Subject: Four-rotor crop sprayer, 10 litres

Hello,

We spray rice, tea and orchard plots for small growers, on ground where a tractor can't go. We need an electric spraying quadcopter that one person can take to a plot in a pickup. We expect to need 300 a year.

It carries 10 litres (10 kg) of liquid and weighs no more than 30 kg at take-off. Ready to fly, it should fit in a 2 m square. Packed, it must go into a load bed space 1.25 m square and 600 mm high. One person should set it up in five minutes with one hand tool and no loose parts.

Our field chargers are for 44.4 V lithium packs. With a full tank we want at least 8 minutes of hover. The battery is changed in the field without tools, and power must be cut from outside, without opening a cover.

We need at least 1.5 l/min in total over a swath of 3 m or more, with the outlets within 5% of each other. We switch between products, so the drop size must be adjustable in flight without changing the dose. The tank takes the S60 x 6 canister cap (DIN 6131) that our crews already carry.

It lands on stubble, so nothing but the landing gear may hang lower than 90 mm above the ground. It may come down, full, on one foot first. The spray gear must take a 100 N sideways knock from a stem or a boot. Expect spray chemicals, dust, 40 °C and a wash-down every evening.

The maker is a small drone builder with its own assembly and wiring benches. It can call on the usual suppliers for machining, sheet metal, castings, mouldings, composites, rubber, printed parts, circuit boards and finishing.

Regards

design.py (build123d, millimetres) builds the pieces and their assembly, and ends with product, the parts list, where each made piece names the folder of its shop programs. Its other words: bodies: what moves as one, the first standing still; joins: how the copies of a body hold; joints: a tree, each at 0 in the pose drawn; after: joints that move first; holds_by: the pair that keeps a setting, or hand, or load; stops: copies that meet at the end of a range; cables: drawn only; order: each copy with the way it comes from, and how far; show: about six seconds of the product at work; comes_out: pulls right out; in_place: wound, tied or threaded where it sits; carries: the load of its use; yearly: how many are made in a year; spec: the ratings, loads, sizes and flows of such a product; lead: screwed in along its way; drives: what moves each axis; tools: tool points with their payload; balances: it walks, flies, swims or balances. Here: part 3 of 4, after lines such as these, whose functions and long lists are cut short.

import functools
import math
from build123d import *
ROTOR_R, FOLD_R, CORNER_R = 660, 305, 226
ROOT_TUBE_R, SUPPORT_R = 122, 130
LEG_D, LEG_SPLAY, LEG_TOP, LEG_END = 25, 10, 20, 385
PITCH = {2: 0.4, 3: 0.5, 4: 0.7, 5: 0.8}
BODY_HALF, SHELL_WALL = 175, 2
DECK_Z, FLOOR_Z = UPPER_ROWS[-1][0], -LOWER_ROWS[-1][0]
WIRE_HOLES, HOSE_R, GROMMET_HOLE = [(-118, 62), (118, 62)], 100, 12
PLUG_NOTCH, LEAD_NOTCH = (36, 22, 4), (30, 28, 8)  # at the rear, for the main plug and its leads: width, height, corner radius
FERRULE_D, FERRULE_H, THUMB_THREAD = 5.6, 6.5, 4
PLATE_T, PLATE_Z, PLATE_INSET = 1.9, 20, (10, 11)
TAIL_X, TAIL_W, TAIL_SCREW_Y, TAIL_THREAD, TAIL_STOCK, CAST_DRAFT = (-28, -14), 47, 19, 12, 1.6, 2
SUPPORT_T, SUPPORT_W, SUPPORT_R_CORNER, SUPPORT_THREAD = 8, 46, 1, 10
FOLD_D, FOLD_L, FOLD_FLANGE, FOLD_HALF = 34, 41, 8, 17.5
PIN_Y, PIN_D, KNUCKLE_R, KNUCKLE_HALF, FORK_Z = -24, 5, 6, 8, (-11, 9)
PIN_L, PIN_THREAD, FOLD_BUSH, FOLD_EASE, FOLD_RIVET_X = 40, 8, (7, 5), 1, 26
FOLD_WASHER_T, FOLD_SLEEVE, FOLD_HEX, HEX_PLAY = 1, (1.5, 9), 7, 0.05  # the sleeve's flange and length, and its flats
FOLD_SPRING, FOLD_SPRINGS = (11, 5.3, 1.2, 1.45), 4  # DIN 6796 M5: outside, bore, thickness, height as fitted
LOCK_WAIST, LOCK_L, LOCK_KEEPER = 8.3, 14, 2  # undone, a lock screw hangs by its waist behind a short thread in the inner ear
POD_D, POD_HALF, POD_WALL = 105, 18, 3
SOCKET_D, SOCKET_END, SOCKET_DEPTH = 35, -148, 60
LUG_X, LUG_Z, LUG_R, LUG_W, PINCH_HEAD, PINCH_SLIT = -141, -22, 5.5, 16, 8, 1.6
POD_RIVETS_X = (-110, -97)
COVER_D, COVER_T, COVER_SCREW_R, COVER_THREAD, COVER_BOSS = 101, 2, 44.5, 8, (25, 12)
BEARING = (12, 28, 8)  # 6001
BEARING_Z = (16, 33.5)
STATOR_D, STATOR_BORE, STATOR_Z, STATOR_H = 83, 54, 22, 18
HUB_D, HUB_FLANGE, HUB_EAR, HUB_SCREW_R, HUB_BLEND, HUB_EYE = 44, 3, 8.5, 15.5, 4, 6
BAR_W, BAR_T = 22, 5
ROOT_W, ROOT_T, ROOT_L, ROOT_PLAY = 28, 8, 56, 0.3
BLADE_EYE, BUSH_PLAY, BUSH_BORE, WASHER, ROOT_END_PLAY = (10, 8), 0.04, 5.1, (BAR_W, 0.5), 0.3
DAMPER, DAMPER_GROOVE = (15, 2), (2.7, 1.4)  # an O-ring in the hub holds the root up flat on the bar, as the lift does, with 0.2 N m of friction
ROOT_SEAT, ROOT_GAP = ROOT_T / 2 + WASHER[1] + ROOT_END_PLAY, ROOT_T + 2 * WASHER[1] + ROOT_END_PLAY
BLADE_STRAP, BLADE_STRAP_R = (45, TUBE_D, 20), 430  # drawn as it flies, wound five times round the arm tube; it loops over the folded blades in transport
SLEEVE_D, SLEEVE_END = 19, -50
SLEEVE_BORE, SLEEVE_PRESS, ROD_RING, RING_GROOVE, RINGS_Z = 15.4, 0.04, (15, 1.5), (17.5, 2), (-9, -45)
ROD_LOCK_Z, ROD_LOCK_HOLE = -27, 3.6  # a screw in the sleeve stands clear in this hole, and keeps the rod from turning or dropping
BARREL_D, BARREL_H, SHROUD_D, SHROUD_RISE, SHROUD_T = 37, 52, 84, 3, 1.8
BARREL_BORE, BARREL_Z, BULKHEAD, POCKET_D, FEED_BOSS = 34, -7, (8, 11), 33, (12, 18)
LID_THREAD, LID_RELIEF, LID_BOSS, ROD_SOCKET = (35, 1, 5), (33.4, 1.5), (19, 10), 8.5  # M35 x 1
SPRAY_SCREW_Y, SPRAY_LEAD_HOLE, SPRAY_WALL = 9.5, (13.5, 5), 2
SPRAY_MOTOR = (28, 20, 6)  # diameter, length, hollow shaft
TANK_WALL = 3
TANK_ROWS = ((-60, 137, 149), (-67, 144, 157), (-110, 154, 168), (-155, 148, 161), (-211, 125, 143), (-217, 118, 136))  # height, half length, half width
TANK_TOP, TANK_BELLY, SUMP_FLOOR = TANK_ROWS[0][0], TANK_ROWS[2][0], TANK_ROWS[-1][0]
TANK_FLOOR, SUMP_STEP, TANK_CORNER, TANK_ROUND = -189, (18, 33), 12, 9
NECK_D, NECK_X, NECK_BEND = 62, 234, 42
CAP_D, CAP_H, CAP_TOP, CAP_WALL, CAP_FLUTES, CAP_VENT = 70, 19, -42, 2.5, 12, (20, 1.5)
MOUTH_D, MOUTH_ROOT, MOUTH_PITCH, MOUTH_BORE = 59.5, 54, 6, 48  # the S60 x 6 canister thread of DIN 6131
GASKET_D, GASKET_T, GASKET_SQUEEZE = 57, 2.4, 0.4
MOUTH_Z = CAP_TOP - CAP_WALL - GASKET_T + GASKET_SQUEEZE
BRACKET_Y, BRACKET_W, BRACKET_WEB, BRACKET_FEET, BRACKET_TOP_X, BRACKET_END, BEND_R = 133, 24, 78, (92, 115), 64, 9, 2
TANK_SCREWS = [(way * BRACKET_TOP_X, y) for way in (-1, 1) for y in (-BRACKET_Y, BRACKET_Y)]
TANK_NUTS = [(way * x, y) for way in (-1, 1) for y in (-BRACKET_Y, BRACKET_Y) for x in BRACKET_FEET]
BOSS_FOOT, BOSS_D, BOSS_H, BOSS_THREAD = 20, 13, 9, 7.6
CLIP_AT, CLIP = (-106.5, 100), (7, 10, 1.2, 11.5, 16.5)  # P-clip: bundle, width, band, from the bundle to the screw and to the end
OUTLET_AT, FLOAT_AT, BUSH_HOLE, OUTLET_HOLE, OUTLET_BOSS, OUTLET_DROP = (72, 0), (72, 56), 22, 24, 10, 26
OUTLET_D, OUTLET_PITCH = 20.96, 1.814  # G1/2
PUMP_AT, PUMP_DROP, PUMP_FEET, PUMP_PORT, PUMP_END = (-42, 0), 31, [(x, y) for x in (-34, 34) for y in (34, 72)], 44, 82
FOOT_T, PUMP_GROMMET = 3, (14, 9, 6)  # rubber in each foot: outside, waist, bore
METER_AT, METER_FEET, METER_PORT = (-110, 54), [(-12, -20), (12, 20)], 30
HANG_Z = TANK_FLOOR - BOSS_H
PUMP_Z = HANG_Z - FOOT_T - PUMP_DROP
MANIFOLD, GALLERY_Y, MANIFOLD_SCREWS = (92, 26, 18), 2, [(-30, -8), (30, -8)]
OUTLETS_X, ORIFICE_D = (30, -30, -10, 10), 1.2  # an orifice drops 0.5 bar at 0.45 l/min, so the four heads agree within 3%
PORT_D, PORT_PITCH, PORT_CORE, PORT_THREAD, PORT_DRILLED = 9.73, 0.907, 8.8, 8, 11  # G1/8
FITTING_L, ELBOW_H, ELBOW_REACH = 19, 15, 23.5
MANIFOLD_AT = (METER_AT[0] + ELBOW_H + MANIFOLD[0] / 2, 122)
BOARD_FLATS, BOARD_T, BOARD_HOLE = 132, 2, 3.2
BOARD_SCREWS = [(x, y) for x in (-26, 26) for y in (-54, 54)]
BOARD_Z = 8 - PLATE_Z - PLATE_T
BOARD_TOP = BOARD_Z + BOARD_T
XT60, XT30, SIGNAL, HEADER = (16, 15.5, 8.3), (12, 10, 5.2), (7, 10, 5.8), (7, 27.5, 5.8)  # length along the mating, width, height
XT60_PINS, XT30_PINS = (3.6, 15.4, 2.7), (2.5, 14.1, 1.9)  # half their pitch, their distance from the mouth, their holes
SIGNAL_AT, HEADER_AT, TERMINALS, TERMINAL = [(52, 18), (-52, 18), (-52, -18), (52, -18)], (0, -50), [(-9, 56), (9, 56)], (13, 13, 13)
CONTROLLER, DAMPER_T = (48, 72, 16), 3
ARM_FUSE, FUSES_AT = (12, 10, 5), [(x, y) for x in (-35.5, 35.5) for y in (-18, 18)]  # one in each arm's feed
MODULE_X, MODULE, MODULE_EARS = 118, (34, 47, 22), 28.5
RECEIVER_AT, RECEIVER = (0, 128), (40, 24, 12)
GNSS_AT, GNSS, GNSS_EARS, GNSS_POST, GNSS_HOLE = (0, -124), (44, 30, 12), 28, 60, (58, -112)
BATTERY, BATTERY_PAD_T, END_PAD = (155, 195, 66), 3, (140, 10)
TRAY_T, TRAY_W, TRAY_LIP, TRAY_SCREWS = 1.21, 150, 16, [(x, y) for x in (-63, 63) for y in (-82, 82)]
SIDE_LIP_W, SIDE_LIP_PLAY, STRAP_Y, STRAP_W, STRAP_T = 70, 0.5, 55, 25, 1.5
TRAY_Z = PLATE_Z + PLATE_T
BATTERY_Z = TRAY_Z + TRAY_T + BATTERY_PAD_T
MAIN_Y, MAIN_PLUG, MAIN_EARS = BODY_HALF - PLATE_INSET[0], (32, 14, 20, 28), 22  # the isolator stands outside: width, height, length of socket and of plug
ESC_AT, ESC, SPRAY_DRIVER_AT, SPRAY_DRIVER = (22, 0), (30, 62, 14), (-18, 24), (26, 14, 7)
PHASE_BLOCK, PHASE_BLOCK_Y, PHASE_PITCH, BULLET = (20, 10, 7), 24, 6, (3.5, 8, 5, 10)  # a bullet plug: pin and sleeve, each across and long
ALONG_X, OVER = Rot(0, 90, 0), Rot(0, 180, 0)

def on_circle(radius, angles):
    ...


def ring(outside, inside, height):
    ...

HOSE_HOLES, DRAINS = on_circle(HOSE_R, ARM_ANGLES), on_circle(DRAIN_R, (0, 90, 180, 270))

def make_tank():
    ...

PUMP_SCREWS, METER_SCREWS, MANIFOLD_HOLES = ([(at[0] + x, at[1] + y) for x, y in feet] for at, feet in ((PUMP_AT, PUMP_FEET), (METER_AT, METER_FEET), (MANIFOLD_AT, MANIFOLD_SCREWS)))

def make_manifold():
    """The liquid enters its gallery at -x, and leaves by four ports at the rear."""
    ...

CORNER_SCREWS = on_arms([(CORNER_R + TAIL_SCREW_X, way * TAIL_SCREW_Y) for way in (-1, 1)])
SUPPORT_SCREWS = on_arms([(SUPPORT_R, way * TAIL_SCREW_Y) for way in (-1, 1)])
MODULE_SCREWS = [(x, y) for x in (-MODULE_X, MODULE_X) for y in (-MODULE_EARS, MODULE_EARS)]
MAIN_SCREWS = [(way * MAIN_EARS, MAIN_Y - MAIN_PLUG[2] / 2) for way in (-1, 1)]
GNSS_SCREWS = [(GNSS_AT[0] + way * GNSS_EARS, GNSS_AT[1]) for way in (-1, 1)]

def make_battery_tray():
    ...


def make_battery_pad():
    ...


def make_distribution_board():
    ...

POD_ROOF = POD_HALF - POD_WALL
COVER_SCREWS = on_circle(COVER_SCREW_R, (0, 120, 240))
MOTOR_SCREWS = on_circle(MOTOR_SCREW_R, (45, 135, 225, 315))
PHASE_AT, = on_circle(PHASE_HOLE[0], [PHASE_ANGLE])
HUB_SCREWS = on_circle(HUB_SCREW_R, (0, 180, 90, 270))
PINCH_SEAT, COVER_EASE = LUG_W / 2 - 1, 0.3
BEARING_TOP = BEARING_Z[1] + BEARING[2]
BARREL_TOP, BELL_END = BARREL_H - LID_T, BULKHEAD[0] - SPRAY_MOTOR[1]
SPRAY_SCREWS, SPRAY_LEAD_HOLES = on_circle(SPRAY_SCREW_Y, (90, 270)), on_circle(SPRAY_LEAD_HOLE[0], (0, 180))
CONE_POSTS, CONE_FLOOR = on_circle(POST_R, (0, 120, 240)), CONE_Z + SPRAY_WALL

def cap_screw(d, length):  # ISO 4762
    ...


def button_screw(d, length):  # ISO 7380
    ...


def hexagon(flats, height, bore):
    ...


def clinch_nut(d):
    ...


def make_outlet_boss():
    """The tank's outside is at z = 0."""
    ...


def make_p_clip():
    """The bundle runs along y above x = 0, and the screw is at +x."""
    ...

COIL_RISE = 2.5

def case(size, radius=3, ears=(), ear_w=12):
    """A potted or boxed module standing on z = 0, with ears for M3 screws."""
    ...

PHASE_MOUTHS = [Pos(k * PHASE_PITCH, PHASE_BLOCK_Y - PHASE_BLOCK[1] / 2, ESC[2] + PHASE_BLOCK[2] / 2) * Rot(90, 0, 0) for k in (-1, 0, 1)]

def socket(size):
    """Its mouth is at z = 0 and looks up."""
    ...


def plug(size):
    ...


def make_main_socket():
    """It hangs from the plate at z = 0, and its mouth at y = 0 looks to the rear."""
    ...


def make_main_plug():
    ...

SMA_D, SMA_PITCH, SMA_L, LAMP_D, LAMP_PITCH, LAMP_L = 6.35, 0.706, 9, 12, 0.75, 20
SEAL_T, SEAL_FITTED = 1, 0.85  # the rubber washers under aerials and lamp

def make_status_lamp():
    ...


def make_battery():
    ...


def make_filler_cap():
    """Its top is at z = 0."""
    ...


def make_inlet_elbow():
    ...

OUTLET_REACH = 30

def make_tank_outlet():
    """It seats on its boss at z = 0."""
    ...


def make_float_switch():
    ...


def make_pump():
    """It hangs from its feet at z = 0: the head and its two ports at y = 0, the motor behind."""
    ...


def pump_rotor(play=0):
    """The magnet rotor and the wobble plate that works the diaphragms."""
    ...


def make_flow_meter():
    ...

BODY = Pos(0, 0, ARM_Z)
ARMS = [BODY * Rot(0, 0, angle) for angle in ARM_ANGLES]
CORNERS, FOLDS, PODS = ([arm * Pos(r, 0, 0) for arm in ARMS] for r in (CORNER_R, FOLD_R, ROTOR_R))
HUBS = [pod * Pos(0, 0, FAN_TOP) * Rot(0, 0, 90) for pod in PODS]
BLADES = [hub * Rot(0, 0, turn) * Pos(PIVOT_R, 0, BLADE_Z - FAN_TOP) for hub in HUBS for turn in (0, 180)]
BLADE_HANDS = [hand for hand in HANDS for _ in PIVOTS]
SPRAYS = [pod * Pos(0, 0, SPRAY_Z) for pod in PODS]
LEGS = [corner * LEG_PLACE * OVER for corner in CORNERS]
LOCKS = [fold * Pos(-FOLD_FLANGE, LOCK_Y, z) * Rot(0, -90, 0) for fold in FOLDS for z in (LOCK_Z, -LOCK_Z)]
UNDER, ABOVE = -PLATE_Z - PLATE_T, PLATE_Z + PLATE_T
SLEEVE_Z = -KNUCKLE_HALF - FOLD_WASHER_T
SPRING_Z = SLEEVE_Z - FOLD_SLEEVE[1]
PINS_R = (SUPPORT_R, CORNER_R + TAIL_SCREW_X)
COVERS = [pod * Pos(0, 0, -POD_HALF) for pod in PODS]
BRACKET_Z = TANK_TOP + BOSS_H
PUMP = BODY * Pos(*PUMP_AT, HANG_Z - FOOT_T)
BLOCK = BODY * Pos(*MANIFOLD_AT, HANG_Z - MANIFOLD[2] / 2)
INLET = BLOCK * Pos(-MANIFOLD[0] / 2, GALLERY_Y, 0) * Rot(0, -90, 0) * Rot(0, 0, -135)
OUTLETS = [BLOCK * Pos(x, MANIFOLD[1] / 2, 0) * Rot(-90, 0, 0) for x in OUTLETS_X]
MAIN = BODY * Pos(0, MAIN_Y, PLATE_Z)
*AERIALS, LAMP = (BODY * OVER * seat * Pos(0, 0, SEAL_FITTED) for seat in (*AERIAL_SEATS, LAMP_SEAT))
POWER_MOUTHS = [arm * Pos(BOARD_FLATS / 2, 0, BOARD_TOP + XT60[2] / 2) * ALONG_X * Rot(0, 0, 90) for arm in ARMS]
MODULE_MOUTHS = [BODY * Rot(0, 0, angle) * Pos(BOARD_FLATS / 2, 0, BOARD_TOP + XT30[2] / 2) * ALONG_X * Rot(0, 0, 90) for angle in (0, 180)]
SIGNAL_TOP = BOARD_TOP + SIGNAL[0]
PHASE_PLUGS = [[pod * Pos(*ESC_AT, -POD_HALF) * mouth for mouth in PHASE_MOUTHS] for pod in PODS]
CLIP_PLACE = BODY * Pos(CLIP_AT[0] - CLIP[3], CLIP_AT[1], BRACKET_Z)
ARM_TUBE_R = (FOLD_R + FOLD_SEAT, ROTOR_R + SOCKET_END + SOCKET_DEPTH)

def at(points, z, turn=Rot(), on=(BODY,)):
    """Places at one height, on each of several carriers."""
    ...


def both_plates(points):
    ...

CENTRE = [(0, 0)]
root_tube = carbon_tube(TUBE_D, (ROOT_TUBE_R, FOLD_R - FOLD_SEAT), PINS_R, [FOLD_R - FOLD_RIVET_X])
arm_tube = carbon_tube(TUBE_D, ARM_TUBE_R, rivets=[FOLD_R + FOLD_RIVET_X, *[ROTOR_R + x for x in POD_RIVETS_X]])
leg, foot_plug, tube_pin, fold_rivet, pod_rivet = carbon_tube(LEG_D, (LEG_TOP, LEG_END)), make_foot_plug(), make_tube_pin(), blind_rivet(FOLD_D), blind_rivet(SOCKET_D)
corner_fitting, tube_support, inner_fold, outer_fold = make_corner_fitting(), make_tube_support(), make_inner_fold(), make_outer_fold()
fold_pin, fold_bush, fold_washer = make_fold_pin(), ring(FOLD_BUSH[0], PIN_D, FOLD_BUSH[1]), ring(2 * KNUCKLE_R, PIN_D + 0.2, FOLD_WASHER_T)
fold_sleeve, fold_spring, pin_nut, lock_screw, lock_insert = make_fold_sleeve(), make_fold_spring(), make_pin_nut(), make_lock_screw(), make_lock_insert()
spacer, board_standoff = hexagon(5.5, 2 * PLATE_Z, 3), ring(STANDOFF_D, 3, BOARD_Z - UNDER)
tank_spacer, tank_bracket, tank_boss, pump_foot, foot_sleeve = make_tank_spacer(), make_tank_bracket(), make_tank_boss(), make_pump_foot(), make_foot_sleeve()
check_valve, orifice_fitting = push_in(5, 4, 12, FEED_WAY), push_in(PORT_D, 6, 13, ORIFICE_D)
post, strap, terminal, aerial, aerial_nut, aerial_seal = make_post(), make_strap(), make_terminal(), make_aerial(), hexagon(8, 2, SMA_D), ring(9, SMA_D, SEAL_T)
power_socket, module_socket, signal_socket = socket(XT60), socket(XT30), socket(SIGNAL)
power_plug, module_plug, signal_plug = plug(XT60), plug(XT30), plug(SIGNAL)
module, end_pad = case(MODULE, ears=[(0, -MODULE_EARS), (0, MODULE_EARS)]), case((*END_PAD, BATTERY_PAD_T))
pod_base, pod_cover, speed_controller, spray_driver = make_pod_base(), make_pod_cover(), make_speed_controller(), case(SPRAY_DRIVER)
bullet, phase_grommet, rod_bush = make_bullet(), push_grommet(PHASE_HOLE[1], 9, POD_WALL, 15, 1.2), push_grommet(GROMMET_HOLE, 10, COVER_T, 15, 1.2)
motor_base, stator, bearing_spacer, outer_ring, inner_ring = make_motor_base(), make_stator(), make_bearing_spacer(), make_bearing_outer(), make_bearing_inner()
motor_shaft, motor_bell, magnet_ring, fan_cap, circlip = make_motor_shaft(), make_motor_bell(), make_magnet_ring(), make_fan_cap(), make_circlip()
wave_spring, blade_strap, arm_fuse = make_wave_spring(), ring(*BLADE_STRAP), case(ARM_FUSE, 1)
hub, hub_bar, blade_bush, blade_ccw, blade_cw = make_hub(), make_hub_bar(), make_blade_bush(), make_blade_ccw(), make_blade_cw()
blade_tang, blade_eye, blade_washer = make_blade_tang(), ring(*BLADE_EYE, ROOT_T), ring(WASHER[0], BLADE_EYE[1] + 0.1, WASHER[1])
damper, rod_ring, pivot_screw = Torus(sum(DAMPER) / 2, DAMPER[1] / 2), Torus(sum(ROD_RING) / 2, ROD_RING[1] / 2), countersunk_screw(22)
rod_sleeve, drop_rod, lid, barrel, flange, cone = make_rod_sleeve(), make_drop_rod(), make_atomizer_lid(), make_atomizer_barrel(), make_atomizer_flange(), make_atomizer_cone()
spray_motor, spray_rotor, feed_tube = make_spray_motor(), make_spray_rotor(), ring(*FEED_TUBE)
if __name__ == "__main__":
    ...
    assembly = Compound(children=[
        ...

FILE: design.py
        *[place * button_screw(4, 12) for place in both_plates(CORNER_SCREWS)],  # Corner screw
        *[arm * Pos(SUPPORT_R - SUPPORT_T / 2, 0, 0) * ALONG_X * tube_support for arm in ARMS],  # Tube support
        *[place * button_screw(3, 10) for place in both_plates(SUPPORT_SCREWS)],  # Support screw
        *[arm * ALONG_X * root_tube for arm in ARMS],  # Root tube
        *[arm * Pos(r, TAIL_W / 2, 0) * Rot(-90, 0, 0) * tube_pin for arm in ARMS for r in PINS_R],  # Tube pin
        *[place * leg for place in LEGS],  # Leg
        *[place * Pos(0, 0, LEG_END) * foot_plug for place in LEGS],  # Foot plug

        *[place * inner_fold for place in FOLDS],  # Inner fold
        *[place * outer_fold for place in FOLDS],  # Outer fold
        *[fold * Pos(0, PIN_Y, z) * fold_bush for fold in FOLDS for z in (KNUCKLE_HALF - FOLD_BUSH[1], -KNUCKLE_HALF)],  # Fold bush
        *[fold * Pos(0, PIN_Y, z) * fold_washer for fold in FOLDS for z in (KNUCKLE_HALF, -KNUCKLE_HALF - FOLD_WASHER_T)],  # Fold washer
        *[place * fold_sleeve for place in at([(0, PIN_Y)], SLEEVE_Z, on=FOLDS)],  # Fold sleeve
        *[place * fold_spring for place in at([(0, PIN_Y)], SPRING_Z, on=FOLDS)],  # Fold spring
        *[place * fold_pin for place in at([(0, PIN_Y)], FOLD_HALF - PIN_L, on=FOLDS)],  # Fold pin
        *[place * pin_nut for place in at([(0, PIN_Y)], SPRING_Z - FOLD_SPRINGS * FOLD_SPRING[3], OVER, FOLDS)],  # Pin nut
        *[place * lock_screw for place in LOCKS],  # Lock screw
        *[place * Pos(0, 0, -2 * FOLD_FLANGE) * lock_insert for place in LOCKS],  # Lock insert
        *[place * fold_rivet for place in at([(-FOLD_RIVET_X, 0), (FOLD_RIVET_X, 0)], -FOLD_D / 2, OVER, FOLDS)],  # Fold rivet
        *[arm * ALONG_X * arm_tube for arm in ARMS],  # Arm tube
        *[arm * Pos(BLADE_STRAP_R, 0, 0) * ALONG_X * blade_strap for arm in ARMS],  # Blade strap

        *[place * pod_base for place in PODS],  # Pod base
        *[pod * Pos(LUG_X, -PINCH_SEAT, LUG_Z) * Rot(90, 0, 0) * cap_screw(4, 14) for pod in PODS],  # Pinch screw
        *[place * pod_rivet for place in at([(x, 0) for x in POD_RIVETS_X], -SOCKET_D / 2, OVER, PODS)],  # Pod rivet
        *[place * pod_cover for place in COVERS],  # Pod cover
        *[place * button_screw(3, 8) for place in at(COVER_SCREWS, -COVER_T, OVER, COVERS)],  # Cover screw
        *[place * speed_controller for place in at([ESC_AT], -POD_HALF, on=PODS)],  # Speed controller
        *[place * bullet for places in PHASE_PLUGS for place in places],  # Phase plug
        *[place * phase_grommet for place in at([PHASE_AT], POD_HALF, on=PODS)],  # Phase grommet
        *[place * spray_driver for place in at([SPRAY_DRIVER_AT], -POD_HALF, on=PODS)],  # Atomizer driver
        *[place * motor_base for place in PODS],  # Motor base
        *[place * cap_screw(4, 12) for place in at(MOTOR_SCREWS, POD_ROOF, OVER, PODS)],  # Motor screw
        *[place * stator for place in PODS],  # Stator
        *[pod * Pos(0, 0, z) * outer_ring for pod in PODS for z in BEARING_Z],  # Bearing outer ring
        *[pod * Pos(0, 0, z) * inner_ring for pod in PODS for z in BEARING_Z],  # Bearing inner ring
        *[place * bearing_spacer for place in at(CENTRE, BEARING_Z[0] + BEARING[2], on=PODS)],  # Bearing spacer
        *[place * wave_spring for place in at(CENTRE, BEARING_TOP, on=PODS)],  # Wave spring
        *[place * motor_shaft for place in PODS],  # Motor shaft
        *[place * circlip for place in at(CENTRE, BEARING_Z[0] - 1, on=PODS)],  # Circlip
        *[place * motor_bell for place in PODS],  # Motor bell
        *[place * magnet_ring for place in PODS],  # Magnet ring
        *[place * fan_cap for place in PODS],  # Fan cap

        *[place * hub for place in HUBS],  # Hub
        *[place * hub_bar for place in at(CENTRE, HUB_EAR + ROOT_GAP, on=HUBS)],  # Hub bar
        *[place * cap_screw(3, 25) for place in at(HUB_SCREWS[:2], HUB_EAR + ROOT_GAP, on=HUBS)],  # Long hub screw
        *[place * cap_screw(3, 10) for place in at(HUB_SCREWS[2:], HUB_FLANGE, on=HUBS)],  # Short hub screw
        *[place * blade_bush for place in at(CENTRE, -ROOT_SEAT, on=BLADES)],  # Blade bush
        *[blade * Pos(0, 0, z) * blade_washer for blade in BLADES for z in (-ROOT_T / 2 - WASHER[1], ROOT_T / 2)],  # Blade washer
        *[place * damper for place in at(CENTRE, (ROOT_END_PLAY - DAMPER_GROOVE[1]) / 2 - ROOT_SEAT, on=BLADES)],  # Blade damper
        *[place * pivot_screw for place in at(CENTRE, ROOT_GAP - ROOT_SEAT + BAR_T, on=BLADES)],  # Pivot screw
        *[place * blade_ccw for place, hand in zip(BLADES, BLADE_HANDS) if hand > 0],  # Blade CCW
        *[place * blade_cw for place, hand in zip(BLADES, BLADE_HANDS) if hand < 0],  # Blade CW
        *[place * blade_tang for place in BLADES],  # Blade tang
        *[place * blade_eye for place in at(CENTRE, -ROOT_T / 2, on=BLADES)],  # Blade eye

        *[place * rod_sleeve for place in COVERS],  # Rod sleeve
        *[cover * Pos(0, 0, z) * rod_ring for cover in COVERS for z in RINGS_Z],  # Rod ring
        *[place * drop_rod for place in COVERS],  # Drop rod
        *[place * button_screw(3, 4) for place in at([(0, (SLEEVE_D + SLEEVE_PRESS) / 2)], ROD_LOCK_Z, Rot(-90, 0, 0), COVERS)],  # Rod screw
        *[place * rod_bush for place in COVERS],  # Rod bush
        *[place * lid for place in SPRAYS],  # Atomizer lid
        *[place * barrel for place in SPRAYS],  # Atomizer barrel
        *[place * check_valve for place in at(CENTRE, FEED_BOSS[1], on=SPRAYS)],  # Check valve
        *[place * feed_tube for place in at(CENTRE, BULKHEAD[1], OVER, SPRAYS)],  # Feed tube
        *[place * flange for place in SPRAYS],  # Atomizer flange
        *[place * cone for place in SPRAYS],  # Atomizer cone
        *[place * spray_motor for place in at(CENTRE, BULKHEAD[0], on=SPRAYS)],  # Atomizer motor
        *[place * spray_rotor for place in at(CENTRE, BULKHEAD[0], on=SPRAYS)],  # Atomizer rotor
        *[place * cap_screw(3, 6) for place in at(SPRAY_SCREWS, BULKHEAD[1], on=SPRAYS)],  # Atomizer screw
        *[place * cap_screw(2, 12) for place in at(CONE_POSTS, CONE_FLOOR, OVER, SPRAYS)],  # Cone screw

        BODY * make_tank(),  # Tank-1
        BODY * Pos(NECK_X, 0, CAP_TOP) * make_filler_cap(),  # Filler cap-1
        BODY * Pos(NECK_X, 0, MOUTH_Z - GASKET_SQUEEZE) * ring(GASKET_D, MOUTH_BORE, GASKET_T),  # Cap gasket-1
        *[BODY * Pos(0, y, BRACKET_Z) * Rot(0, 0, 0 if x > 0 else 180) * tank_bracket for x, y in TANK_SCREWS],  # Tank bracket
        *[place * clinch_nut(4) for place in at(TANK_SCREWS, FLOOR_Z - PLATE_T, OVER)],  # Bracket nut
        *[place * tank_spacer for place in at(TANK_SCREWS, UNDER)],  # Tank spacer
        *[place * cap_screw(4, 16) for place in at(TANK_SCREWS, -PLATE_Z)],  # Tank screw
        *[place * tank_boss for place in at([*TANK_NUTS, CLIP_AT], TANK_TOP) + at(PUMP_SCREWS + METER_SCREWS + MANIFOLD_HOLES, TANK_FLOOR, OVER)],  # Tank nut
        *[place * button_screw(4, 8) for place in at(TANK_NUTS, BRACKET_Z + PLATE_T)],  # Bracket screw
        CLIP_PLACE * make_p_clip(),  # Lead clip-1
        BODY * Pos(*CLIP_AT, BRACKET_Z + 2 * CLIP[2]) * button_screw(4, 8),  # Clip screw-1
        BODY * Pos(*OUTLET_AT, SUMP_FLOOR) * OVER * make_outlet_boss(),  # Outlet boss-1
        BODY * Pos(*OUTLET_AT, SUMP_FLOOR - OUTLET_BOSS) * OVER * make_tank_outlet(),  # Tank outlet-1
        BODY * Pos(*FLOAT_AT, TANK_TOP) * make_float_switch(),  # Float switch-1
        PUMP * make_pump(),  # Pump-1
        PUMP * Pos(0, 0, -PUMP_DROP) * Rot(-90, 0, 0) * pump_rotor(),  # Pump rotor-1
        *[place * pump_foot for place in at(PUMP_SCREWS, HANG_Z)],  # Pump foot
        *[place * foot_sleeve for place in at(PUMP_SCREWS, HANG_Z)],  # Foot sleeve
        *[place * button_screw(4, 16) for place in at(PUMP_SCREWS, HANG_Z - 3 * FOOT_T - 1, OVER)],  # Pump screw
        BODY * Pos(*METER_AT, HANG_Z) * make_flow_meter(),  # Flow meter-1
        *[place * button_screw(4, 10) for place in at(METER_SCREWS, HANG_Z - FOOT_T, OVER)],  # Meter screw
        BLOCK * make_manifold(),  # Manifold-1
        *[place * cap_screw(4, 25) for place in at(MANIFOLD_HOLES, HANG_Z - MANIFOLD[2], OVER)],  # Manifold screw
        *[place * orifice_fitting for place in OUTLETS],  # Orifice fitting
        INLET * make_inlet_elbow(),  # Inlet elbow-1

        BODY * Pos(0, 0, BOARD_Z) * make_distribution_board(),  # Distribution board-1
        *[place * board_standoff for place in at(BOARD_SCREWS, UNDER)],  # Board standoff
        *[place * button_screw(3, 8) for place in at(BOARD_SCREWS, BOARD_TOP)],  # Board screw
        *[place * power_socket for place in POWER_MOUTHS],  # Power socket
        *[place * power_plug for place in POWER_MOUTHS],  # Power plug
        *[place * module_socket for place in MODULE_MOUTHS],  # Module socket
        *[place * module_plug for place in MODULE_MOUTHS],  # Module plug
        *[place * signal_socket for place in at(SIGNAL_AT, SIGNAL_TOP)],  # Signal socket
        *[place * signal_plug for place in at(SIGNAL_AT, SIGNAL_TOP)],  # Signal plug
        BODY * Pos(*HEADER_AT, SIGNAL_TOP) * socket(HEADER),  # Controller socket-1

        BODY * Pos(*HEADER_AT, SIGNAL_TOP) * plug(HEADER),  # Controller plug-1
        *[place * terminal for place in at(TERMINALS, BOARD_TOP, Rot(0, 0, 180))],  # Terminal
        *[place * arm_fuse for place in at(FUSES_AT, BOARD_TOP)],  # Arm fuse
        BODY * Pos(0, 0, BOARD_TOP) * case((*CONTROLLER[:2], DAMPER_T)),  # Damping pad-1
        BODY * Pos(0, 0, BOARD_TOP + DAMPER_T) * case(CONTROLLER),  # Flight controller-1
        BODY * Pos(MODULE_X, 0, -PLATE_Z) * module,  # Power module-1
        BODY * Pos(-MODULE_X, 0, -PLATE_Z) * module,  # Pump driver-1
        *[place * clinch_nut(3) for place in at(MODULE_SCREWS, UNDER, OVER)],  # Module nut
        *[place * button_screw(3, 6) for place in at(MODULE_SCREWS, 2 - PLATE_Z)],  # Module screw
        BODY * Pos(*RECEIVER_AT, -PLATE_Z) * case(RECEIVER),  # Radio receiver-1
        *[place * aerial for place in AERIALS],  # Aerial
        *[place * OVER * aerial_seal for place in AERIALS],  # Aerial seal
        *[place * Pos(0, 0, -SEAL_FITTED - SHELL_WALL) * OVER * aerial_nut for place in AERIALS],  # Aerial nut
        LAMP * make_status_lamp(),  # Status lamp-1
        LAMP * OVER * ring(15, LAMP_D, SEAL_T),  # Lamp seal-1
        LAMP * Pos(0, 0, -SEAL_FITTED - SHELL_WALL) * OVER * hexagon(14, 2.5, LAMP_D),  # Lamp nut-1
        *[place * clinch_nut(3) for place in at(TRAY_SCREWS + GNSS_SCREWS, PLATE_Z, OVER)],  # Deck nut
        *[place * post for place in at(GNSS_SCREWS, ABOVE)],  # Aerial post
        BODY * Pos(*GNSS_AT, ABOVE + GNSS_POST) * case(GNSS, ears=[(-GNSS_EARS, 0), (GNSS_EARS, 0)]),  # Satellite receiver-1
        *[place * button_screw(3, 8) for place in at(GNSS_SCREWS, ABOVE + GNSS_POST + 2)],  # Aerial screw
        MAIN * make_main_socket(),  # Main socket-1
        *[place * button_screw(3, 6) for place in at(MAIN_SCREWS, ABOVE)],  # Socket screw
        MAIN * make_main_plug(),  # Main plug-1
        BODY * Pos(0, 0, TRAY_Z) * make_battery_tray(),  # Battery tray-1
        *[place * button_screw(3, 6) for place in at(TRAY_SCREWS, TRAY_Z + TRAY_T)],  # Tray screw
        BODY * Pos(0, 0, TRAY_Z + TRAY_T) * make_battery_pad(),  # Battery pad-1
        *[BODY * Rot(0, 0, turn) * Pos(0, -BATTERY[1] / 2, TRAY_Z + TRAY_LIP - END_PAD[1] / 2) * Rot(90, 0, 0) * end_pad for turn in (0, 180)],  # End pad
        BODY * Pos(0, 0, BATTERY_Z) * make_battery(),  # Battery-1
        *[place * strap for place in at([(0, -STRAP_Y), (0, STRAP_Y)], TRAY_Z)],  # Battery strap
    ])


# ---------------------------------------------------------------- cables and hoses

def point(place, xyz=(0, 0, 0)):
    return (place * Pos(*xyz)).position


def way(place, xyz=(0, 0, 1)):
    return point(place, xyz) - place.position


def numbers(vector):
    return [round(v, 3) for v in vector]


def run(d, finish, *legs):
    """A cable along corners, each rounded to three diameters. A leg is a body, a place, and corners seen from that place."""
    corners = [(body, point(place, xyz)) for body, place, points in legs for xyz in points]
    ways = [(b - a).normalized() for (_, a), (_, b) in zip(corners, corners[1:])]
    through = [(*corners[0], ways[0])]
    for (body, corner), before, after in zip(corners[1:], ways, ways[1:]):
        back = 3 * d * math.tan(math.radians(before.get_angle(after)) / 2)
        through += [(body, corner - before * back, before), (body, corner + after * back, after)]
    through.append((*corners[-1], ways[-1]))
    apart = [through[0], *[b for a, b in zip(through, through[1:]) if (b[1] - a[1]).length > 0.5]]
    return {"d": d, "finish": finish, "through": [[body, numbers(p), numbers(w)] for body, p, w in apart]}


RED, BLACK, HOSE = "red rubber", "black rubber", "clear"
LEAD_Y, LEAD_Z, HOSE_Z, SIGNAL_Z, FOLD_SLACK, BRAID_D = 5.6, 1.2, -5, 5.5, 30, 17
TWIST_R, TWIST_FROM, TWIST_STEP, TWIST_TURNS = 9.5, FOLD_R + 42, 10.5, 3  # a loose twist in the arm tube pays out the 38 mm that the fold takes
HOSE_X, SPRAY_LEAD_X = -1.5, (3, 4.7)  # side by side in the rod
HOSE_LANES, ROOF_Z, BEHIND = (36, -36, -12, 12), -49, TANK_ROWS[2][2] + 8  # the hoses run unbroken up the tank's rear and over its roof
PLUG_TOP = SIGNAL_TOP + 0.6 * SIGNAL[0]
CONTROLLER_SIDE, CONTROLLER_END = CONTROLLER[0] / 2, CONTROLLER[1] / 2
MODULE_FACE, MODULE_END = MODULE_X - MODULE[0] / 2, MODULE[1] / 2
ESC_FACE, PHASE_Z = ESC_AT[0] - ESC[0] / 2, ESC[2] + PHASE_BLOCK[2] / 2 - POD_HALF


def arm_cables(k):
    arm, pod, body = ARMS[k], PODS[k], f"arm {k + 1}"
    socket_z, side = BOARD_TOP + XT60[2] / 2, (-1) ** (k + 1)

    def tube(y, z):
        start = round(math.degrees(math.atan2(z, y)))
        places = [(y, z), *on_circle(TWIST_R, range(start + 60, start + 360 * TWIST_TURNS, 60)), (y, z)]
        twist = [(TWIST_FROM + n * TWIST_STEP, *place) for n, place in enumerate(places)]
        return [("frame", arm, [(FOLD_R - FOLD_SLACK, y, z)]), (body, arm, [(FOLD_R + FOLD_SLACK, y, z), *twist, (ARM_TUBE_R[1] - 5, y, z)])]

    def phase_lead(mouth, offset, z):
        start, (x, y) = point(Pos(*ESC_AT, -POD_HALF) * mouth, (0, 0, BULLET[3])), (PHASE_AT[0] + offset[0], PHASE_AT[1] + offset[1])
        return run(3, BLACK, (body, pod, [tuple(start), (start.X, start.Y - 6, PHASE_Z), (start.X, y, z), (x, y, z), (x, y, STATOR_Z - COIL_RISE)]))

    x, lane, (hole_x, hole_y), gallery_z = MANIFOLD_AT[0] + OUTLETS_X[k], HOSE_LANES[k], HOSE_HOLES[k], HANG_Z - MANIFOLD[2] / 2
    over_tank = [(x, BEHIND, gallery_z), (lane, BEHIND, ROOF_Z), (lane, hole_y + abs(hole_x - lane), ROOF_Z), (hole_x, hole_y, ROOF_Z), (hole_x, hole_y, HOSE_Z)]
    return [
        *[run(4.2, finish, ("frame", arm, [(BOARD_FLATS / 2 + 0.6 * XT60[0], w * XT60_PINS[0], socket_z), (82, w * XT60_PINS[0], socket_z), (104, w * LEAD_Y, LEAD_Z)]), *tube(w * LEAD_Y, LEAD_Z),
              (body, pod, [(-40, w * LEAD_Y, LEAD_Z), (-14, w * 11, -11), (ESC_FACE, w * 11, -11)])) for w, finish in ((1, RED), (-1, BLACK))],
        run(3.5, BLACK, ("frame", BODY, [(*SIGNAL_AT[k], PLUG_TOP), (*SIGNAL_AT[k], 17)]), ("frame", arm, [(84, side * 14, 9), (112, 0, SIGNAL_Z)]), *tube(0, SIGNAL_Z),
            (body, pod, [(-40, 0, SIGNAL_Z), (-22, -12, 4), (-6, -15.5, -6.5), (ESC_FACE, -15.5, -6.5)])),
        run(6, HOSE, ("frame", OUTLETS[k], [(0, 0, FITTING_L - 12)]), ("frame", BODY, over_tank), *tube(0, HOSE_Z), (body, pod, [(-50, 0, HOSE_Z), (-26, 0, 1), (HOSE_X, 0, 1), (HOSE_X, 0, -80)]),
            (body, SPRAYS[k], [(0, 0, 2 * BARREL_H), (0, 0, FEED_BOSS[1] + FITTING_L - 12)])),
        run(BRAID_D, "black fabric", ("frame", arm, [(FOLD_R - FOLD_SLACK, 0, 0)]), (body, arm, [(FOLD_R + FOLD_SLACK, 0, 0)])),  # a braided sleeve keeps them off the fold's edges
        *map(phase_lead, PHASE_MOUTHS, on_circle(1.9, (90, 330, 210)), (PHASE_Z, PHASE_Z + 3.5, PHASE_Z)),
        *[run(1.6, finish, (body, pod, [(x, SPRAY_DRIVER_AT[1] + y, 3.5 - POD_HALF) for x in (ESC_FACE, SPRAY_DRIVER_AT[0] + SPRAY_DRIVER[0] / 2)]))
          for y, finish in ((-3, RED), (0, BLACK), (3, "white rubber"))],
        run(2.5, BLACK, (body, pod, [(-12, 22, SPRAY_DRIVER[2] - POD_HALF), (-12, 22, 3), (SPRAY_LEAD_X[0], 0, 3), (SPRAY_LEAD_X[0], 0, -80)]),
            (body, SPRAYS[k], [(SPRAY_LEAD_X[1], 0, 2 * BARREL_H), (SPRAY_LEAD_X[1], 0, 40), (SPRAY_LEAD_HOLE[0], 0, 33), (SPRAY_LEAD_HOLE[0], 0, BULKHEAD[0])])),
    ]


def body_cables():
    def frame(d, finish, *points):
        return run(d, finish, ("frame", BODY, points))

    xt30_z, terminal_z, outlet_z = BOARD_TOP + XT30[2] / 2, BOARD_TOP + TERMINAL[2] / 2, SUMP_FLOOR - OUTLET_DROP
    (left, hole_y), (right, _) = WIRE_HOLES
    pump_x, meter_x, clip_z = left + 1.3, left - 2, BRACKET_Z + CLIP[0] / 2 + CLIP[2]
    main_z, loop_y, loop_z = PLATE_Z - MAIN_PLUG[1] / 2, MAIN_Y + MAIN_PLUG[3] + 23, DECK_Z + LEAD_NOTCH[1] - 7
    radio_side, radio_y, radio_z = RECEIVER[0] / 2, RECEIVER_AT[1], RECEIVER[2] - PLATE_Z - 3
    poles = list(zip(TERMINALS, (BLACK, RED)))

    def through_clip(x):
        return [(x, hole_y, clip_z), (x, CLIP_AT[1] + 10, clip_z), (x, BRACKET_Y - 6, -42), (x, BEHIND, -42)]

    return [
        *[frame(6.3, finish, (x, BATTERY[1] / 2, loop_z), (x, loop_y, loop_z), (x, loop_y, main_z), (x, MAIN_Y + MAIN_PLUG[3], main_z)) for (x, _), finish in poles],
        *[frame(6.3, finish, (x, MAIN_Y - MAIN_PLUG[2], main_z), (x, 124, main_z), (x, 94, terminal_z), (x, y - 3, terminal_z)) for (x, y), finish in poles],
        *[frame(2.4, finish, *[(w * x, w * y, xt30_z) for x in (BOARD_FLATS / 2 + 0.6 * XT30[0], MODULE_FACE)]) for w in (-1, 1) for y, finish in ((-XT30_PINS[0], RED), (XT30_PINS[0], BLACK))],
        *[frame(3, BLACK, (w * MODULE_FACE, 10, -1), (w * CONTROLLER_SIDE, 10, -1)) for w in (-1, 1)],
        frame(1.2, "grey plastic", (*HEADER_AT, PLUG_TOP), (*HEADER_AT, 4), (0, -CONTROLLER_END, 4)),
        frame(2.5, BLACK, (radio_side, radio_y - 6, radio_z), (36, radio_y - 6, radio_z), (36, 70, 2), (36, 33, 2), (CONTROLLER_SIDE, 33, 2)),
        *[run(2, BLACK, ("frame", BODY, [(w * radio_side, radio_y + 6, radio_z)]), ("frame", place, [(0, 0, -38), (0, 0, -SMA_L)])) for w, place in zip((1, -1), AERIALS)],
        run(2.5, BLACK, ("frame", LAMP, [(0, 0, -LAMP_L), (0, 0, -55)]), ("frame", BODY, [(-36, 80, 2), (-36, 33, 2), (-CONTROLLER_SIDE, 33, 2)])),
        frame(3, BLACK, (12, GNSS_HOLE[1], ABOVE + GNSS_POST), (12, GNSS_HOLE[1], 64), (*GNSS_HOLE, 44), (*GNSS_HOLE, 10), (47, -62, 13), (42, -28, 3), (CONTROLLER_SIDE, -28, 3)),
        frame(2.5, BLACK, (*FLOAT_AT, TANK_TOP + 8), (*FLOAT_AT, -43), (right, hole_y, -43), (right, hole_y, 9), (96, -10, 9), (60, -10, 3), (CONTROLLER_SIDE, -10, 3)),
        frame(4, BLACK, (pump_x, MODULE_END, -6), (pump_x, hole_y, -6), *through_clip(pump_x), (pump_x, BEHIND, PUMP_Z), (PUMP_AT[0], BEHIND, PUMP_Z), (PUMP_AT[0], PUMP_END, PUMP_Z)),
        frame(2.5, BLACK, (meter_x, MODULE_END, -6), (meter_x, hole_y, -6), *through_clip(meter_x), (meter_x, BEHIND, -212), (meter_x, METER_AT[1] + 9.5, -212)),
        frame(12, HOSE, (OUTLET_AT[0] - OUTLET_REACH + 12, 0, outlet_z), (31, 0, outlet_z), (13, 0, PUMP_Z), (PUMP_AT[0] + PUMP_PORT - 12, 0, PUMP_Z)),
        frame(8, HOSE, (PUMP_AT[0] - PUMP_PORT + 12, 0, PUMP_Z), (METER_AT[0], 0, PUMP_Z), (METER_AT[0], METER_AT[1] - METER_PORT + 12, PUMP_Z)),
        run(8, HOSE, ("frame", BODY, [(METER_AT[0], METER_AT[1] + METER_PORT - 12, PUMP_Z)]),
            ("frame", INLET, [((HANG_Z - MANIFOLD[2] / 2 - PUMP_Z) * math.sqrt(2), 0, ELBOW_H), (ELBOW_REACH - 12, 0, ELBOW_H)])),
    ]


# ---------------------------------------------------------------- product

def copies(name, last, first=1):
    return [f"{name}-{n}" for n in range(first, last + 1)]


def share(name, k, each=1):
    """The copies that belong to the arm, blade or plate counted k from 0."""
    return copies(name, (k + 1) * each, k * each + 1)


def shares(k, *names, each=1):
    return [copy for name in names for copy in share(name, k, each)]


def one(name, k):
    return f"{name}-{k + 1}"


def blade_copy(b):
    return f"Blade {'CCW' if BLADE_HANDS[b] > 0 else 'CW'}-{BLADE_HANDS[:b + 1].count(BLADE_HANDS[b])}"


def made(folder, material, finish, **more):
    return {"folder": folder, "material": material, "finish": finish, **more}


def bought(name, material, finish, grams, *threads, **more):
    return {"bought": name, "material": material, "finish": finish, "grams": grams, **({"threads": list(threads)} if threads else {}), **more}


def standard(name, *uses, finish="stainless steel"):
    return {use: {"bought": name, "finish": finish} for use in uses}


def thread(male, d, z0, z1, pitch=None, xy=(0, 0)):
    return {"male": male, "d": d, "pitch": pitch or PITCH[d], "from": [*xy, z0], "to": [*xy, z1]}


def put(names, source=(0, 0, 1), travel=40):
    return {"put": [names] if isinstance(names, str) else list(names), "from": numbers(source), "travel": travel}


def group(name, first, *steps):
    return {"group": name, "steps": [{"put": [first]}, *steps]}


FOUR, EIGHT = range(4), range(8)
UP, DOWN = (0, 0, 1), (0, 0, -1)
ALLOY, STRONG_ALLOY, SHEET, CAST, NYLON = "aluminium 6061-T6", "aluminium 7075-T6", "aluminium 5052-H32", "aluminium A356", "PA6-GF30"
SIGNAL_RED, ANODISED_RED, CANOPY_RED, GRAPHITE = "#e01b24 paint", "#e01b24 anodised aluminium", "#c8202e paint", "#3a3b44 plastic"
BLACK_STAINLESS, ANODISED_GREY = "blackened stainless steel", "#3a3b44 anodised aluminium"
PORT_THREADS = thread(True, PORT_D, 0, -6, PORT_PITCH)
SPRAY_MOTOR_NAME = "brushless outrunner motor 2208, 28 x 20, 48 V 45 W, sealed bearings, 6 mm hollow shaft"
MOTOR_NAME = "frameless outrunner motor 83 x 18, 24N28P, 110 rpm/V, 48 V 1300 W, 2700 W peak"
PUMP_NAME = "brushless motor 48 V 60 W with diaphragm pump head, 5 l/min, 4 bar bypass, push-in ports 12 and 8, on rubber feet"
THUMB_SCREW_NAME = "captive wing screw M3 in a press-in ferrule"
FOLD_RANGE, BLADE_RANGE, UNSCREWED = -90, 91.5, round((LOCK_L - FOLD_FLANGE + 0.2) / PITCH[5] * 360)


def arm_steps(k):
    """A whole arm is built on the bench, and its leads and hose are drawn through each tube as it goes on."""
    n, out, aside, down_leg = k + 1, way(ARMS[k], (1, 0, 0)), way(ARMS[k], (0, -1, 0)), way(LEGS[k])
    lower, upper = (shares(2 * k + j, "Bearing outer ring", "Bearing inner ring") for j in (0, 1))
    (top_bush, low_bush), (top_washer, low_washer), (top_ring, low_ring) = (share(name, k, 2) for name in ("Fold bush", "Fold washer", "Rod ring"))
    return [
        group(f"bell {n}", one("Motor bell", k), put(one("Magnet ring", k), DOWN, 25), put(one("Motor shaft", k), UP, 45), put(one("Fan cap", k), UP, 15), put(one("Wave spring", k), DOWN, 35)),
        group(f"motor {n}", one("Motor base", k), put(one("Stator", k), UP, 25), put(upper, DOWN, 30), put(one("Bearing spacer", k), DOWN, 20), put(lower, DOWN, 15),
              put(f"@bell {n}"), put(one("Circlip", k), DOWN, 10)),
        group(f"sprayer {n}", one("Atomizer barrel", k), put(one("Feed tube", k), DOWN, 25), put(shares(k, "Atomizer motor", "Atomizer rotor"), DOWN, 30), put(share("Atomizer screw", k, 2), UP, 50),
              put(one("Check valve", k), UP, 40), put(one("Atomizer flange", k), DOWN, 25), put(one("Atomizer cone", k), DOWN, 25), put(share("Cone screw", k, 3), DOWN, 20)),
        group(f"rod {n}", one("Drop rod", k), put(one("Atomizer lid", k), DOWN, 15), put(f"@sprayer {n}", DOWN, 15)),
        group(f"sleeve {n}", one("Rod sleeve", k), put(top_ring, UP, 15), put(low_ring, DOWN, 15)),
        group(f"cover {n}", one("Pod cover", k), put(one("Rod bush", k), UP, 15), put(f"@sleeve {n}", DOWN, 20), put(shares(k, "Speed controller", "Atomizer driver"), UP, 20),
              put(f"@rod {n}", DOWN, 55), put(one("Rod screw", k), -aside, 10), put(share("Phase plug", k, 3), aside, 12)),
        # The stator's three leads come down through the grommet, and are plugged in as the cover is offered up.
        group(f"pod {n}", one("Pod base", k), put(one("Phase grommet", k), UP, 10), put(f"@motor {n}", UP, 20), put(share("Motor screw", k, 4), DOWN, 50),
              put(f"@cover {n}", DOWN, 25), put(share("Cover screw", k, 3), DOWN, 15)),
        group(f"knuckle {n}", one("Outer fold", k), put(top_bush, UP, 20), put(low_bush, DOWN, 20), put(top_washer, UP, 20), put(low_washer, DOWN, 20), put(share("Lock insert", k, 2), out, 45)),
        group(f"hinge {n}", one("Inner fold", k), {"put": [one("Fold sleeve", k)], "path": [[0, 0, FOLD_SLEEVE[1]], numbers(aside * 20)]}, put(f"@knuckle {n}", out, 30),
              put(one("Fold pin", k), UP, 55), put(one("Fold spring", k), DOWN, 15), put(one("Pin nut", k), DOWN, 10), put(share("Lock screw", k, 2), -out, 50)),
        group(f"arm {n}", one("Corner fitting", k), put(one("Root tube", k), out, 150), put(one("Tube support", k), -out, 20), put(share("Tube pin", k, 2), -aside, 15),
              put(one("Leg", k), down_leg, 70), put(one("Foot plug", k), down_leg, 20), put(f"@hinge {n}", out, 45), put(one("Arm tube", k), out, 45), put(share("Fold rivet", k, 2), DOWN, 15),
              put(one("Blade strap", k), out, 160), put(f"@pod {n}", out, 70), put(share("Pod rivet", k, 2), DOWN, 15), put(one("Pinch screw", k), aside, 25)),
        put(f"@arm {n}", out, 130),
    ]


def propeller_steps(k):
    washers, blades = share("Blade washer", k, 4), (2 * k, 2 * k + 1)
    return [*[group(f"blade {b + 1}", one("Blade tang", b), put(blade_copy(b), UP, 15), put(one("Blade eye", b), UP, 15)) for b in blades],
            group(f"propeller {k + 1}", one("Hub", k), put(share("Blade damper", k, 2), UP, 15), put(washers[::2], UP, 15), put([f"@blade {b + 1}" for b in blades], UP, 20), put(washers[1::2], UP, 15),
                  put(share("Blade bush", k, 2), UP, 15), put(one("Hub bar", k), UP, 15), put(share("Pivot screw", k, 2), UP, 25)),
            put(f"@propeller {k + 1}", UP, 20), put(shares(k, "Long hub screw", "Short hub screw", each=2), UP, 30)]


def plate_screws(k):
    return shares(k, "Corner screw", "Support screw", "Spacer screw", each=8)


product = {
    "name": "Crop-spraying quadcopter, 10 litres",
    "yearly": 300,
    "balances": True,
    "pieces": {
        "Lower plate": made("lower_plate", ALLOY, "black anodised aluminium"),
        "Upper plate": made("upper_plate", ALLOY, "black anodised aluminium"),
        "Upper shell": made("upper_shell", "ABS", CANOPY_RED),
        "Lower shell": made("lower_shell", "ABS", "#8e8e90 paint"),
        "Canopy": made("canopy", "ABS", CANOPY_RED),
        "Corner fitting": made("corner_fitting", CAST, SIGNAL_RED),
        "Tube support": made("tube_support", ALLOY, "anodised aluminium"),
        "Inner fold": made("inner_fold", ALLOY, "anodised aluminium"),
        "Outer fold": made("outer_fold", ALLOY, "anodised aluminium"),
        "Fold sleeve": made("fold_sleeve", "stainless steel 304", "stainless steel"),
        "Lock insert": made("lock_insert", "phosphor bronze", "bronze"),
        "Pod base": made("pod_base", CAST, SIGNAL_RED),
        "Pod cover": made("pod_cover", ALLOY, ANODISED_RED),
        "Motor base": made("motor_base", ALLOY, "anodised aluminium"),
        "Bearing spacer": made("bearing_spacer", ALLOY, "aluminium"),
        "Motor shaft": made("motor_shaft", "stainless steel 304", "stainless steel"),
        "Motor bell": made("motor_bell", ALLOY, ANODISED_RED),
        "Fan cap": made("fan_cap", NYLON, "#e01b24 plastic"),
        "Hub": made("hub", ALLOY, ANODISED_RED),
        "Hub bar": made("hub_bar", ALLOY, ANODISED_RED),
        "Blade bush": made("blade_bush", "stainless steel 304", "stainless steel"),
        "Blade CCW": made("blade_ccw", NYLON, GRAPHITE),
        "Blade CW": made("blade_cw", NYLON, GRAPHITE),
        "Blade tang": made("blade_tang", STRONG_ALLOY, "anodised aluminium"),
        "Rod sleeve": made("rod_sleeve", ALLOY, "anodised aluminium"),
        "Drop rod": made("drop_rod", ALLOY, "anodised aluminium"),
        "Atomizer lid": made("atomizer_lid", ALLOY, ANODISED_GREY, threads=[thread(True, LID_THREAD[0], BARREL_TOP - LID_RELIEF[1], BARREL_TOP - LID_THREAD[2], LID_THREAD[1])]),
        "Atomizer barrel": made("atomizer_barrel", ALLOY, ANODISED_GREY, threads=[thread(False, LID_THREAD[0], BARREL_TOP, BARREL_TOP - LID_THREAD[2] - LID_THREAD[1], LID_THREAD[1])]),
        "Atomizer flange": made("atomizer_flange", NYLON, GRAPHITE),
        "Atomizer cone": made("atomizer_cone", NYLON, GRAPHITE),
        "Tank": made("tank", "HDPE", "#a9a9a9 plastic"),
        "Tank bracket": made("tank_bracket", SHEET, "anodised aluminium"),
        "Manifold": made("manifold", "acetal (POM)", "black plastic"),
        "Battery tray": made("battery_tray", SHEET, "anodised aluminium"),
        "Battery pad": made("battery_pad", "foam", "black foam"),
        "Distribution board": made("distribution_board", "FR4", "green plastic"),

        "Root tube": bought("carbon fibre tube 30 x 27, cut to 178 and drilled", "carbon fibre", "#18181a plastic", 37),
        "Arm tube": bought("carbon fibre tube 30 x 27, cut to 262 and drilled", "carbon fibre", "#18181a plastic", 55),
        "Leg": bought("carbon fibre tube 25 x 22, cut to 365", "carbon fibre", "#18181a plastic", 63),
        "Foot plug": bought("tube end plug or cap, plug for tube dia. 25 x 1-2.5", "polyethylene", "black plastic", 3.5),
        "Spacer": bought("hexagon standoff M3 x 40, threaded through, 5.5 across flats, aluminium", "aluminium", "aluminium", 2.1, thread(False, 3, 0, 2 * PLATE_Z)),
        "Tank spacer": bought("self-clinching spacer for M4 x 10, plain bore", "stainless steel", "stainless steel", 3.2),
        "Aerial post": bought("male-female hexagon standoff M3 x 60 + 6, 5.5 across flats, aluminium", "aluminium", "aluminium", 4.2, thread(True, 3, 0, -6), thread(False, 3, GNSS_POST, GNSS_POST - 8)),
        "Screw ferrule": bought(THUMB_SCREW_NAME, "stainless steel 303", CANOPY_RED, 1.4),
        "Thumb screw": bought(THUMB_SCREW_NAME, "stainless steel and nylon", CANOPY_RED, 1.4, thread(True, 3, 0, -THUMB_THREAD)),
        **dict.fromkeys(("Floor screw", "Deck screw"), bought("flanged button head screw ISO 7380-2 M3 x 8", "stainless steel 304", "stainless steel", 0.7, thread(True, 3, 0, -8))),
        "Floor sleeve": bought("nylon spacer 4.3 x 8, cut to 6.1", "pa6", "black plastic", 0.3),
        "Deck sleeve": bought("nylon spacer 4.3 x 8, cut to 8.1", "pa6", "black plastic", 0.35),
        **dict.fromkeys(("Floor grommet", "Plate grommet"),
                        bought("push-fit rubber grommet with a tapered lip, for a 12 mm hole, bore 8, 2 mm panel", "rubber", "black rubber", 0.95, flexible=True)),
        "Phase grommet": bought("push-fit rubber grommet with a tapered lip, for a 12 mm hole, bore 9, 3 mm panel", "rubber", "black rubber", 0.5, flexible=True),
        "Rod bush": bought("push-fit rubber grommet with a tapered lip, for a 12 mm hole, bore 10, 2 mm panel", "rubber", "black rubber", 0.35, flexible=True),
        "Lead clip": bought("nylon P-clip 7 mm, 10 wide, M4, black", "pa6", "black plastic", 0.7, flexible=True),
        "Fold bush": bought("wrapped composite bush 5 x 7 x 5", "mild steel strip with sintered bronze and PTFE lining", "tin-plated steel", 0.71),
        "Fold washer": bought("phenolic friction washer 5.2 x 12 x 1", "phenolic laminate", "black plastic", 0.13),
        "Fold spring": bought("stack of four conical spring washers DIN 6796 M5, stainless, 6.2 free, 2.2 kN at 5.8", "stainless spring steel", "stainless steel", 2.8),
        "Fold pin": bought("shoulder screw 5 x 40, M4, stainless A4-80", "stainless steel 316", "stainless steel", 8.8, thread(True, 4, 0, -PIN_THREAD)),
        "Lock screw": bought("captive socket screw M5 x 14, waisted, with captive spring washer, stainless A4-80", "stainless steel 316", "stainless steel", 4.2, thread(True, 5, -LOCK_WAIST, -LOCK_L)),
        "Tube pin": bought("slotted spring pin ISO 8752 3 x 10, heavy duty, stainless", "stainless spring steel", "stainless steel", 0.33, flexible=True),
        **dict.fromkeys(("Fold rivet", "Pod rivet"), bought("stainless blind rivet 4 x 8, dome, grip 2.5 to 4.5", "stainless steel 304", "stainless steel", 1.1, set=True)),
        "Circlip": bought("shaft circlip DIN 471 12 x 1, groove 11.5 x 1.1", "spring steel", "blackened spring steel", 0.5, flexible=True),
        "Wave spring": bought("wave spring washer 17 x 12.2 x 0.25, 2.6 free, 40 N at 2", "stainless spring steel", "stainless steel", 0.3, flexible=True),
        "Blade washer": bought("nylon washer 8.1 x 22 x 0.5", "pa6", "black plastic", 0.2),
        "Blade eye": bought("wrapped composite bush 8 x 10 x 8", "mild steel strip with sintered bronze and PTFE lining", "tin-plated steel", 1.7),
        "Tank nut": bought("spin-weld tank boss with a blind M4 stainless insert", "HDPE", "#a9a9a9 plastic", 2.6, thread(False, 4, BOSS_H, BOSS_H - BOSS_THREAD)),
        "Outlet boss": bought("spin-weld tank fitting G1/2", "HDPE", "#a9a9a9 plastic", 4.4, thread(False, OUTLET_D, OUTLET_BOSS, -TANK_WALL, OUTLET_PITCH)),
        "Foot sleeve": bought("flanged spacer 4.3 x 6 x 9, flange 12 x 1, stainless", "stainless steel 304", "stainless steel", 1.8),
        "Feed tube": bought("hard-drawn precision stainless steel tube 3 x 0.4, outside within 0.01, cut to 27", "stainless steel 316", "stainless steel", 0.7),
        # The bearings are the sealed 2RS kind, with C3 play.
        **standard("BEARING 6001", "Bearing outer ring", "Bearing inner ring", finish="steel"),
        **standard("ISO7380 M3x4", "Rod screw"),
        **standard("ISO7380 M3x6", "Module screw", "Socket screw", "Tray screw"),
        **standard("ISO7380 M3x8", "Spacer screw", "Cover screw", "Board screw", "Aerial screw"),
        **standard("ISO7380 M3x10", "Support screw"),
        **standard("ISO7380 M4x8", "Bracket screw", "Clip screw"),
        **standard("ISO7380 M4x10", "Meter screw"),
        **standard("ISO7380 M4x12", "Corner screw"),
        **standard("ISO7380 M4x16", "Pump screw"),
        **standard("ORING 15x2", "Blade damper", finish="black rubber"),
        **standard("ORING 15x1.5", "Rod ring", finish="black rubber"),
        **standard("ISO4762 M2x12", "Cone screw"),
        **standard("ISO4762 M3x6", "Atomizer screw"),
        **standard("ISO4762 M3x10", "Short hub screw", finish=BLACK_STAINLESS),
        **standard("ISO4762 M3x25", "Long hub screw", finish=BLACK_STAINLESS),
        **standard("ISO4762 M4x12", "Motor screw"),
        **standard("ISO4762 M4x14", "Pinch screw"),
        **standard("ISO4762 M4x16", "Tank screw"),
        **standard("ISO4762 M4x25", "Manifold screw"),
        **standard("ISO10642 M5x22", "Pivot screw", finish="#e01b24 stainless steel"),
        **standard("ISO10511 M4", "Pin nut"),
        **standard("STANDOFF M3x8", "Board standoff"),
        **standard("STANDOFF M3x10", "Floor standoff"),
        **standard("STANDOFF M3x12", "Deck standoff"),
        **standard("CLINCH M3", "Module nut", "Deck nut"),
        **standard("CLINCH M4", "Bracket nut"),

        **{name: bought(MOTOR_NAME, material, finish, grams)
           for name, material, finish, grams in (("Stator", "electrical steel and copper", "copper", 348), ("Magnet ring", "steel and neodymium", "steel", 180))},
        "Speed controller": bought("brushless speed controller 48 V 60 A, potted, with three 3.5 mm sockets and an auxiliary outlet", "aluminium and epoxy", "black plastic", 58),
        "Phase plug": bought("bullet plug 3.5 mm with sleeve, 60 A", "brass", "black plastic", 0.7),
        "Atomizer driver": bought("brushless driver 48 V 2 A with fuse, potted", "epoxy", "black plastic", 5),
        "Atomizer motor": bought(SPRAY_MOTOR_NAME, "aluminium, electrical steel and copper", "black paint", 24, *[thread(False, 3, 0, -4, xy=xy) for xy in SPRAY_SCREWS]),
        "Atomizer rotor": bought(SPRAY_MOTOR_NAME, "stainless steel and neodymium", "black paint", 18, *[thread(False, 2, 1.3 - SPRAY_MOTOR[1], 6.5 - SPRAY_MOTOR[1], xy=xy) for xy in CONE_POSTS]),
        "Pump": bought(PUMP_NAME, "polypropylene, FKM and steel", "black plastic", 300),
        "Pump rotor": bought(PUMP_NAME, "steel and neodymium", "steel", 90),
        "Pump foot": bought(PUMP_NAME, "rubber", "black rubber", 1),
        "Flow meter": bought("turbine flow meter 0.3 to 6 l/min, 5 V, push-in ports 8", "acetal", "black plastic", 35),
        "Float switch": bought("reed float switch 5 V, 145 mm stem, sealing bush for a 22 mm hole", "polypropylene", "white plastic", 22),
        "Filler cap": bought("canister cap S60 x 6, DIN 6131, with a one-way vent", "polypropylene", "#c4c4c4 plastic", 24),
        "Cap gasket": bought("flat gasket for a canister cap S60 x 6, FKM, 57 x 48 x 2.4", "rubber FKM", "black rubber", 3),
        "Tank outlet": bought("swivel push-in elbow G1/2 with strainer and FKM seal, 12 mm", "polypropylene", "black plastic", 14, thread(True, OUTLET_D, 0, -9, OUTLET_PITCH)),
        "Check valve": bought("anti-drip check valve M5 with FKM seal, push-in 6, 0.3 bar", "acetal", "black plastic", 2.5, thread(True, 5, 0, -4)),
        "Orifice fitting": bought("push-in fitting G1/8 with FKM seal and a 1.2 mm metering orifice, 6 mm", "acetal", "black plastic", 3, PORT_THREADS),
        "Inlet elbow": bought("swivel push-in elbow G1/8 with FKM seal, 8 mm", "acetal", "black plastic", 6, PORT_THREADS),
        "Battery": bought("lithium polymer battery 12S 44.4 V 16 Ah 20C in a hard case, with fuse, protection board and thermistor", "ABS case over lithium cells", "#2a2c30 plastic", 4200),
        "Battery strap": bought("hook-and-loop cinch strap with ring, 25 x 650", "fabric", "black fabric", 16, flexible=True),
        "Blade strap": bought("back-to-back hook-and-loop strap with slotted head, 20 x 580", "fabric", "black fabric", 11, flexible=True),
        "Main socket": bought("anti-spark panel socket, two 8 mm poles, 110 A, 250 A for 10 s", "nylon and brass", "black plastic", 22,
                              *[thread(False, 3, 0, -6, xy=(x, y - MAIN_Y)) for x, y in MAIN_SCREWS]),
        "Main plug": bought("anti-spark plug, two 8 mm poles, 110 A, 250 A for 10 s", "nylon and brass", "black plastic", 20),
        "Terminal": bought("through-hole reflow board terminal 13 x 13 with clamp screw for 8 AWG, 16 pins, 240 A", "brass", "tin-plated brass", 14),
        "Arm fuse": bought("surface-mount fuse 80 A, 75 V DC, melts within 0.1 s at 500 A", "ceramic and copper", "white plastic", 2),
        "Power socket": bought("board socket XT60PW, 30 A, 60 A peak", "nylon and brass", "yellow plastic", 4),
        "Power plug": bought("plug XT60, 30 A, 60 A peak", "nylon and brass", "yellow plastic", 3.5),
        "Module socket": bought("board socket XT30PW, 15 A", "nylon and brass", "yellow plastic", 1.3),
        "Module plug": bought("plug XT30, 15 A", "nylon and brass", "yellow plastic", 1),
        "Signal socket": bought("board socket JST XH, 3 ways", "nylon", "white plastic", 0.3),
        "Signal plug": bought("plug JST XH, 3 ways", "nylon", "white plastic", 0.3),
        "Controller socket": bought("board socket JST XH, 10 ways", "nylon", "white plastic", 0.9),
        "Controller plug": bought("plug JST XH, 10 ways", "nylon", "white plastic", 0.9),
        "Flight controller": bought("flight controller 5 V 3 W with gyroscopes, accelerometers and barometer", "aluminium", "dark grey paint", 70),
        "End pad": bought("self-adhesive foam strip 140 x 10 x 3", "foam", "black foam", 0.4),
        "Damping pad": bought("self-adhesive damping pad 48 x 72 x 3", "foam", "grey foam", 2),
        "Power module": bought("power module 48 V to 5 V 3 A, with voltage sensing, potted", "aluminium and epoxy", "black paint", 50),
        "Pump driver": bought("pump driver 48 V 5 A with flow meter input, potted", "aluminium and epoxy", "black paint", 50),
        "Radio receiver": bought("radio receiver 2.4 GHz, 5 V, with two aerial sockets, self-adhesive", "ABS", "black plastic", 12),
        "Aerial": bought("whip aerial 2.4 GHz, right-angled, on an SMA bulkhead foot", "TPE and brass", "black plastic", 7, thread(True, SMA_D, 0, -SMA_L, SMA_PITCH)),
        "Aerial seal": bought("sealing washer 6.35 x 9 x 1, EPDM", "rubber EPDM", "black rubber", 0.04),
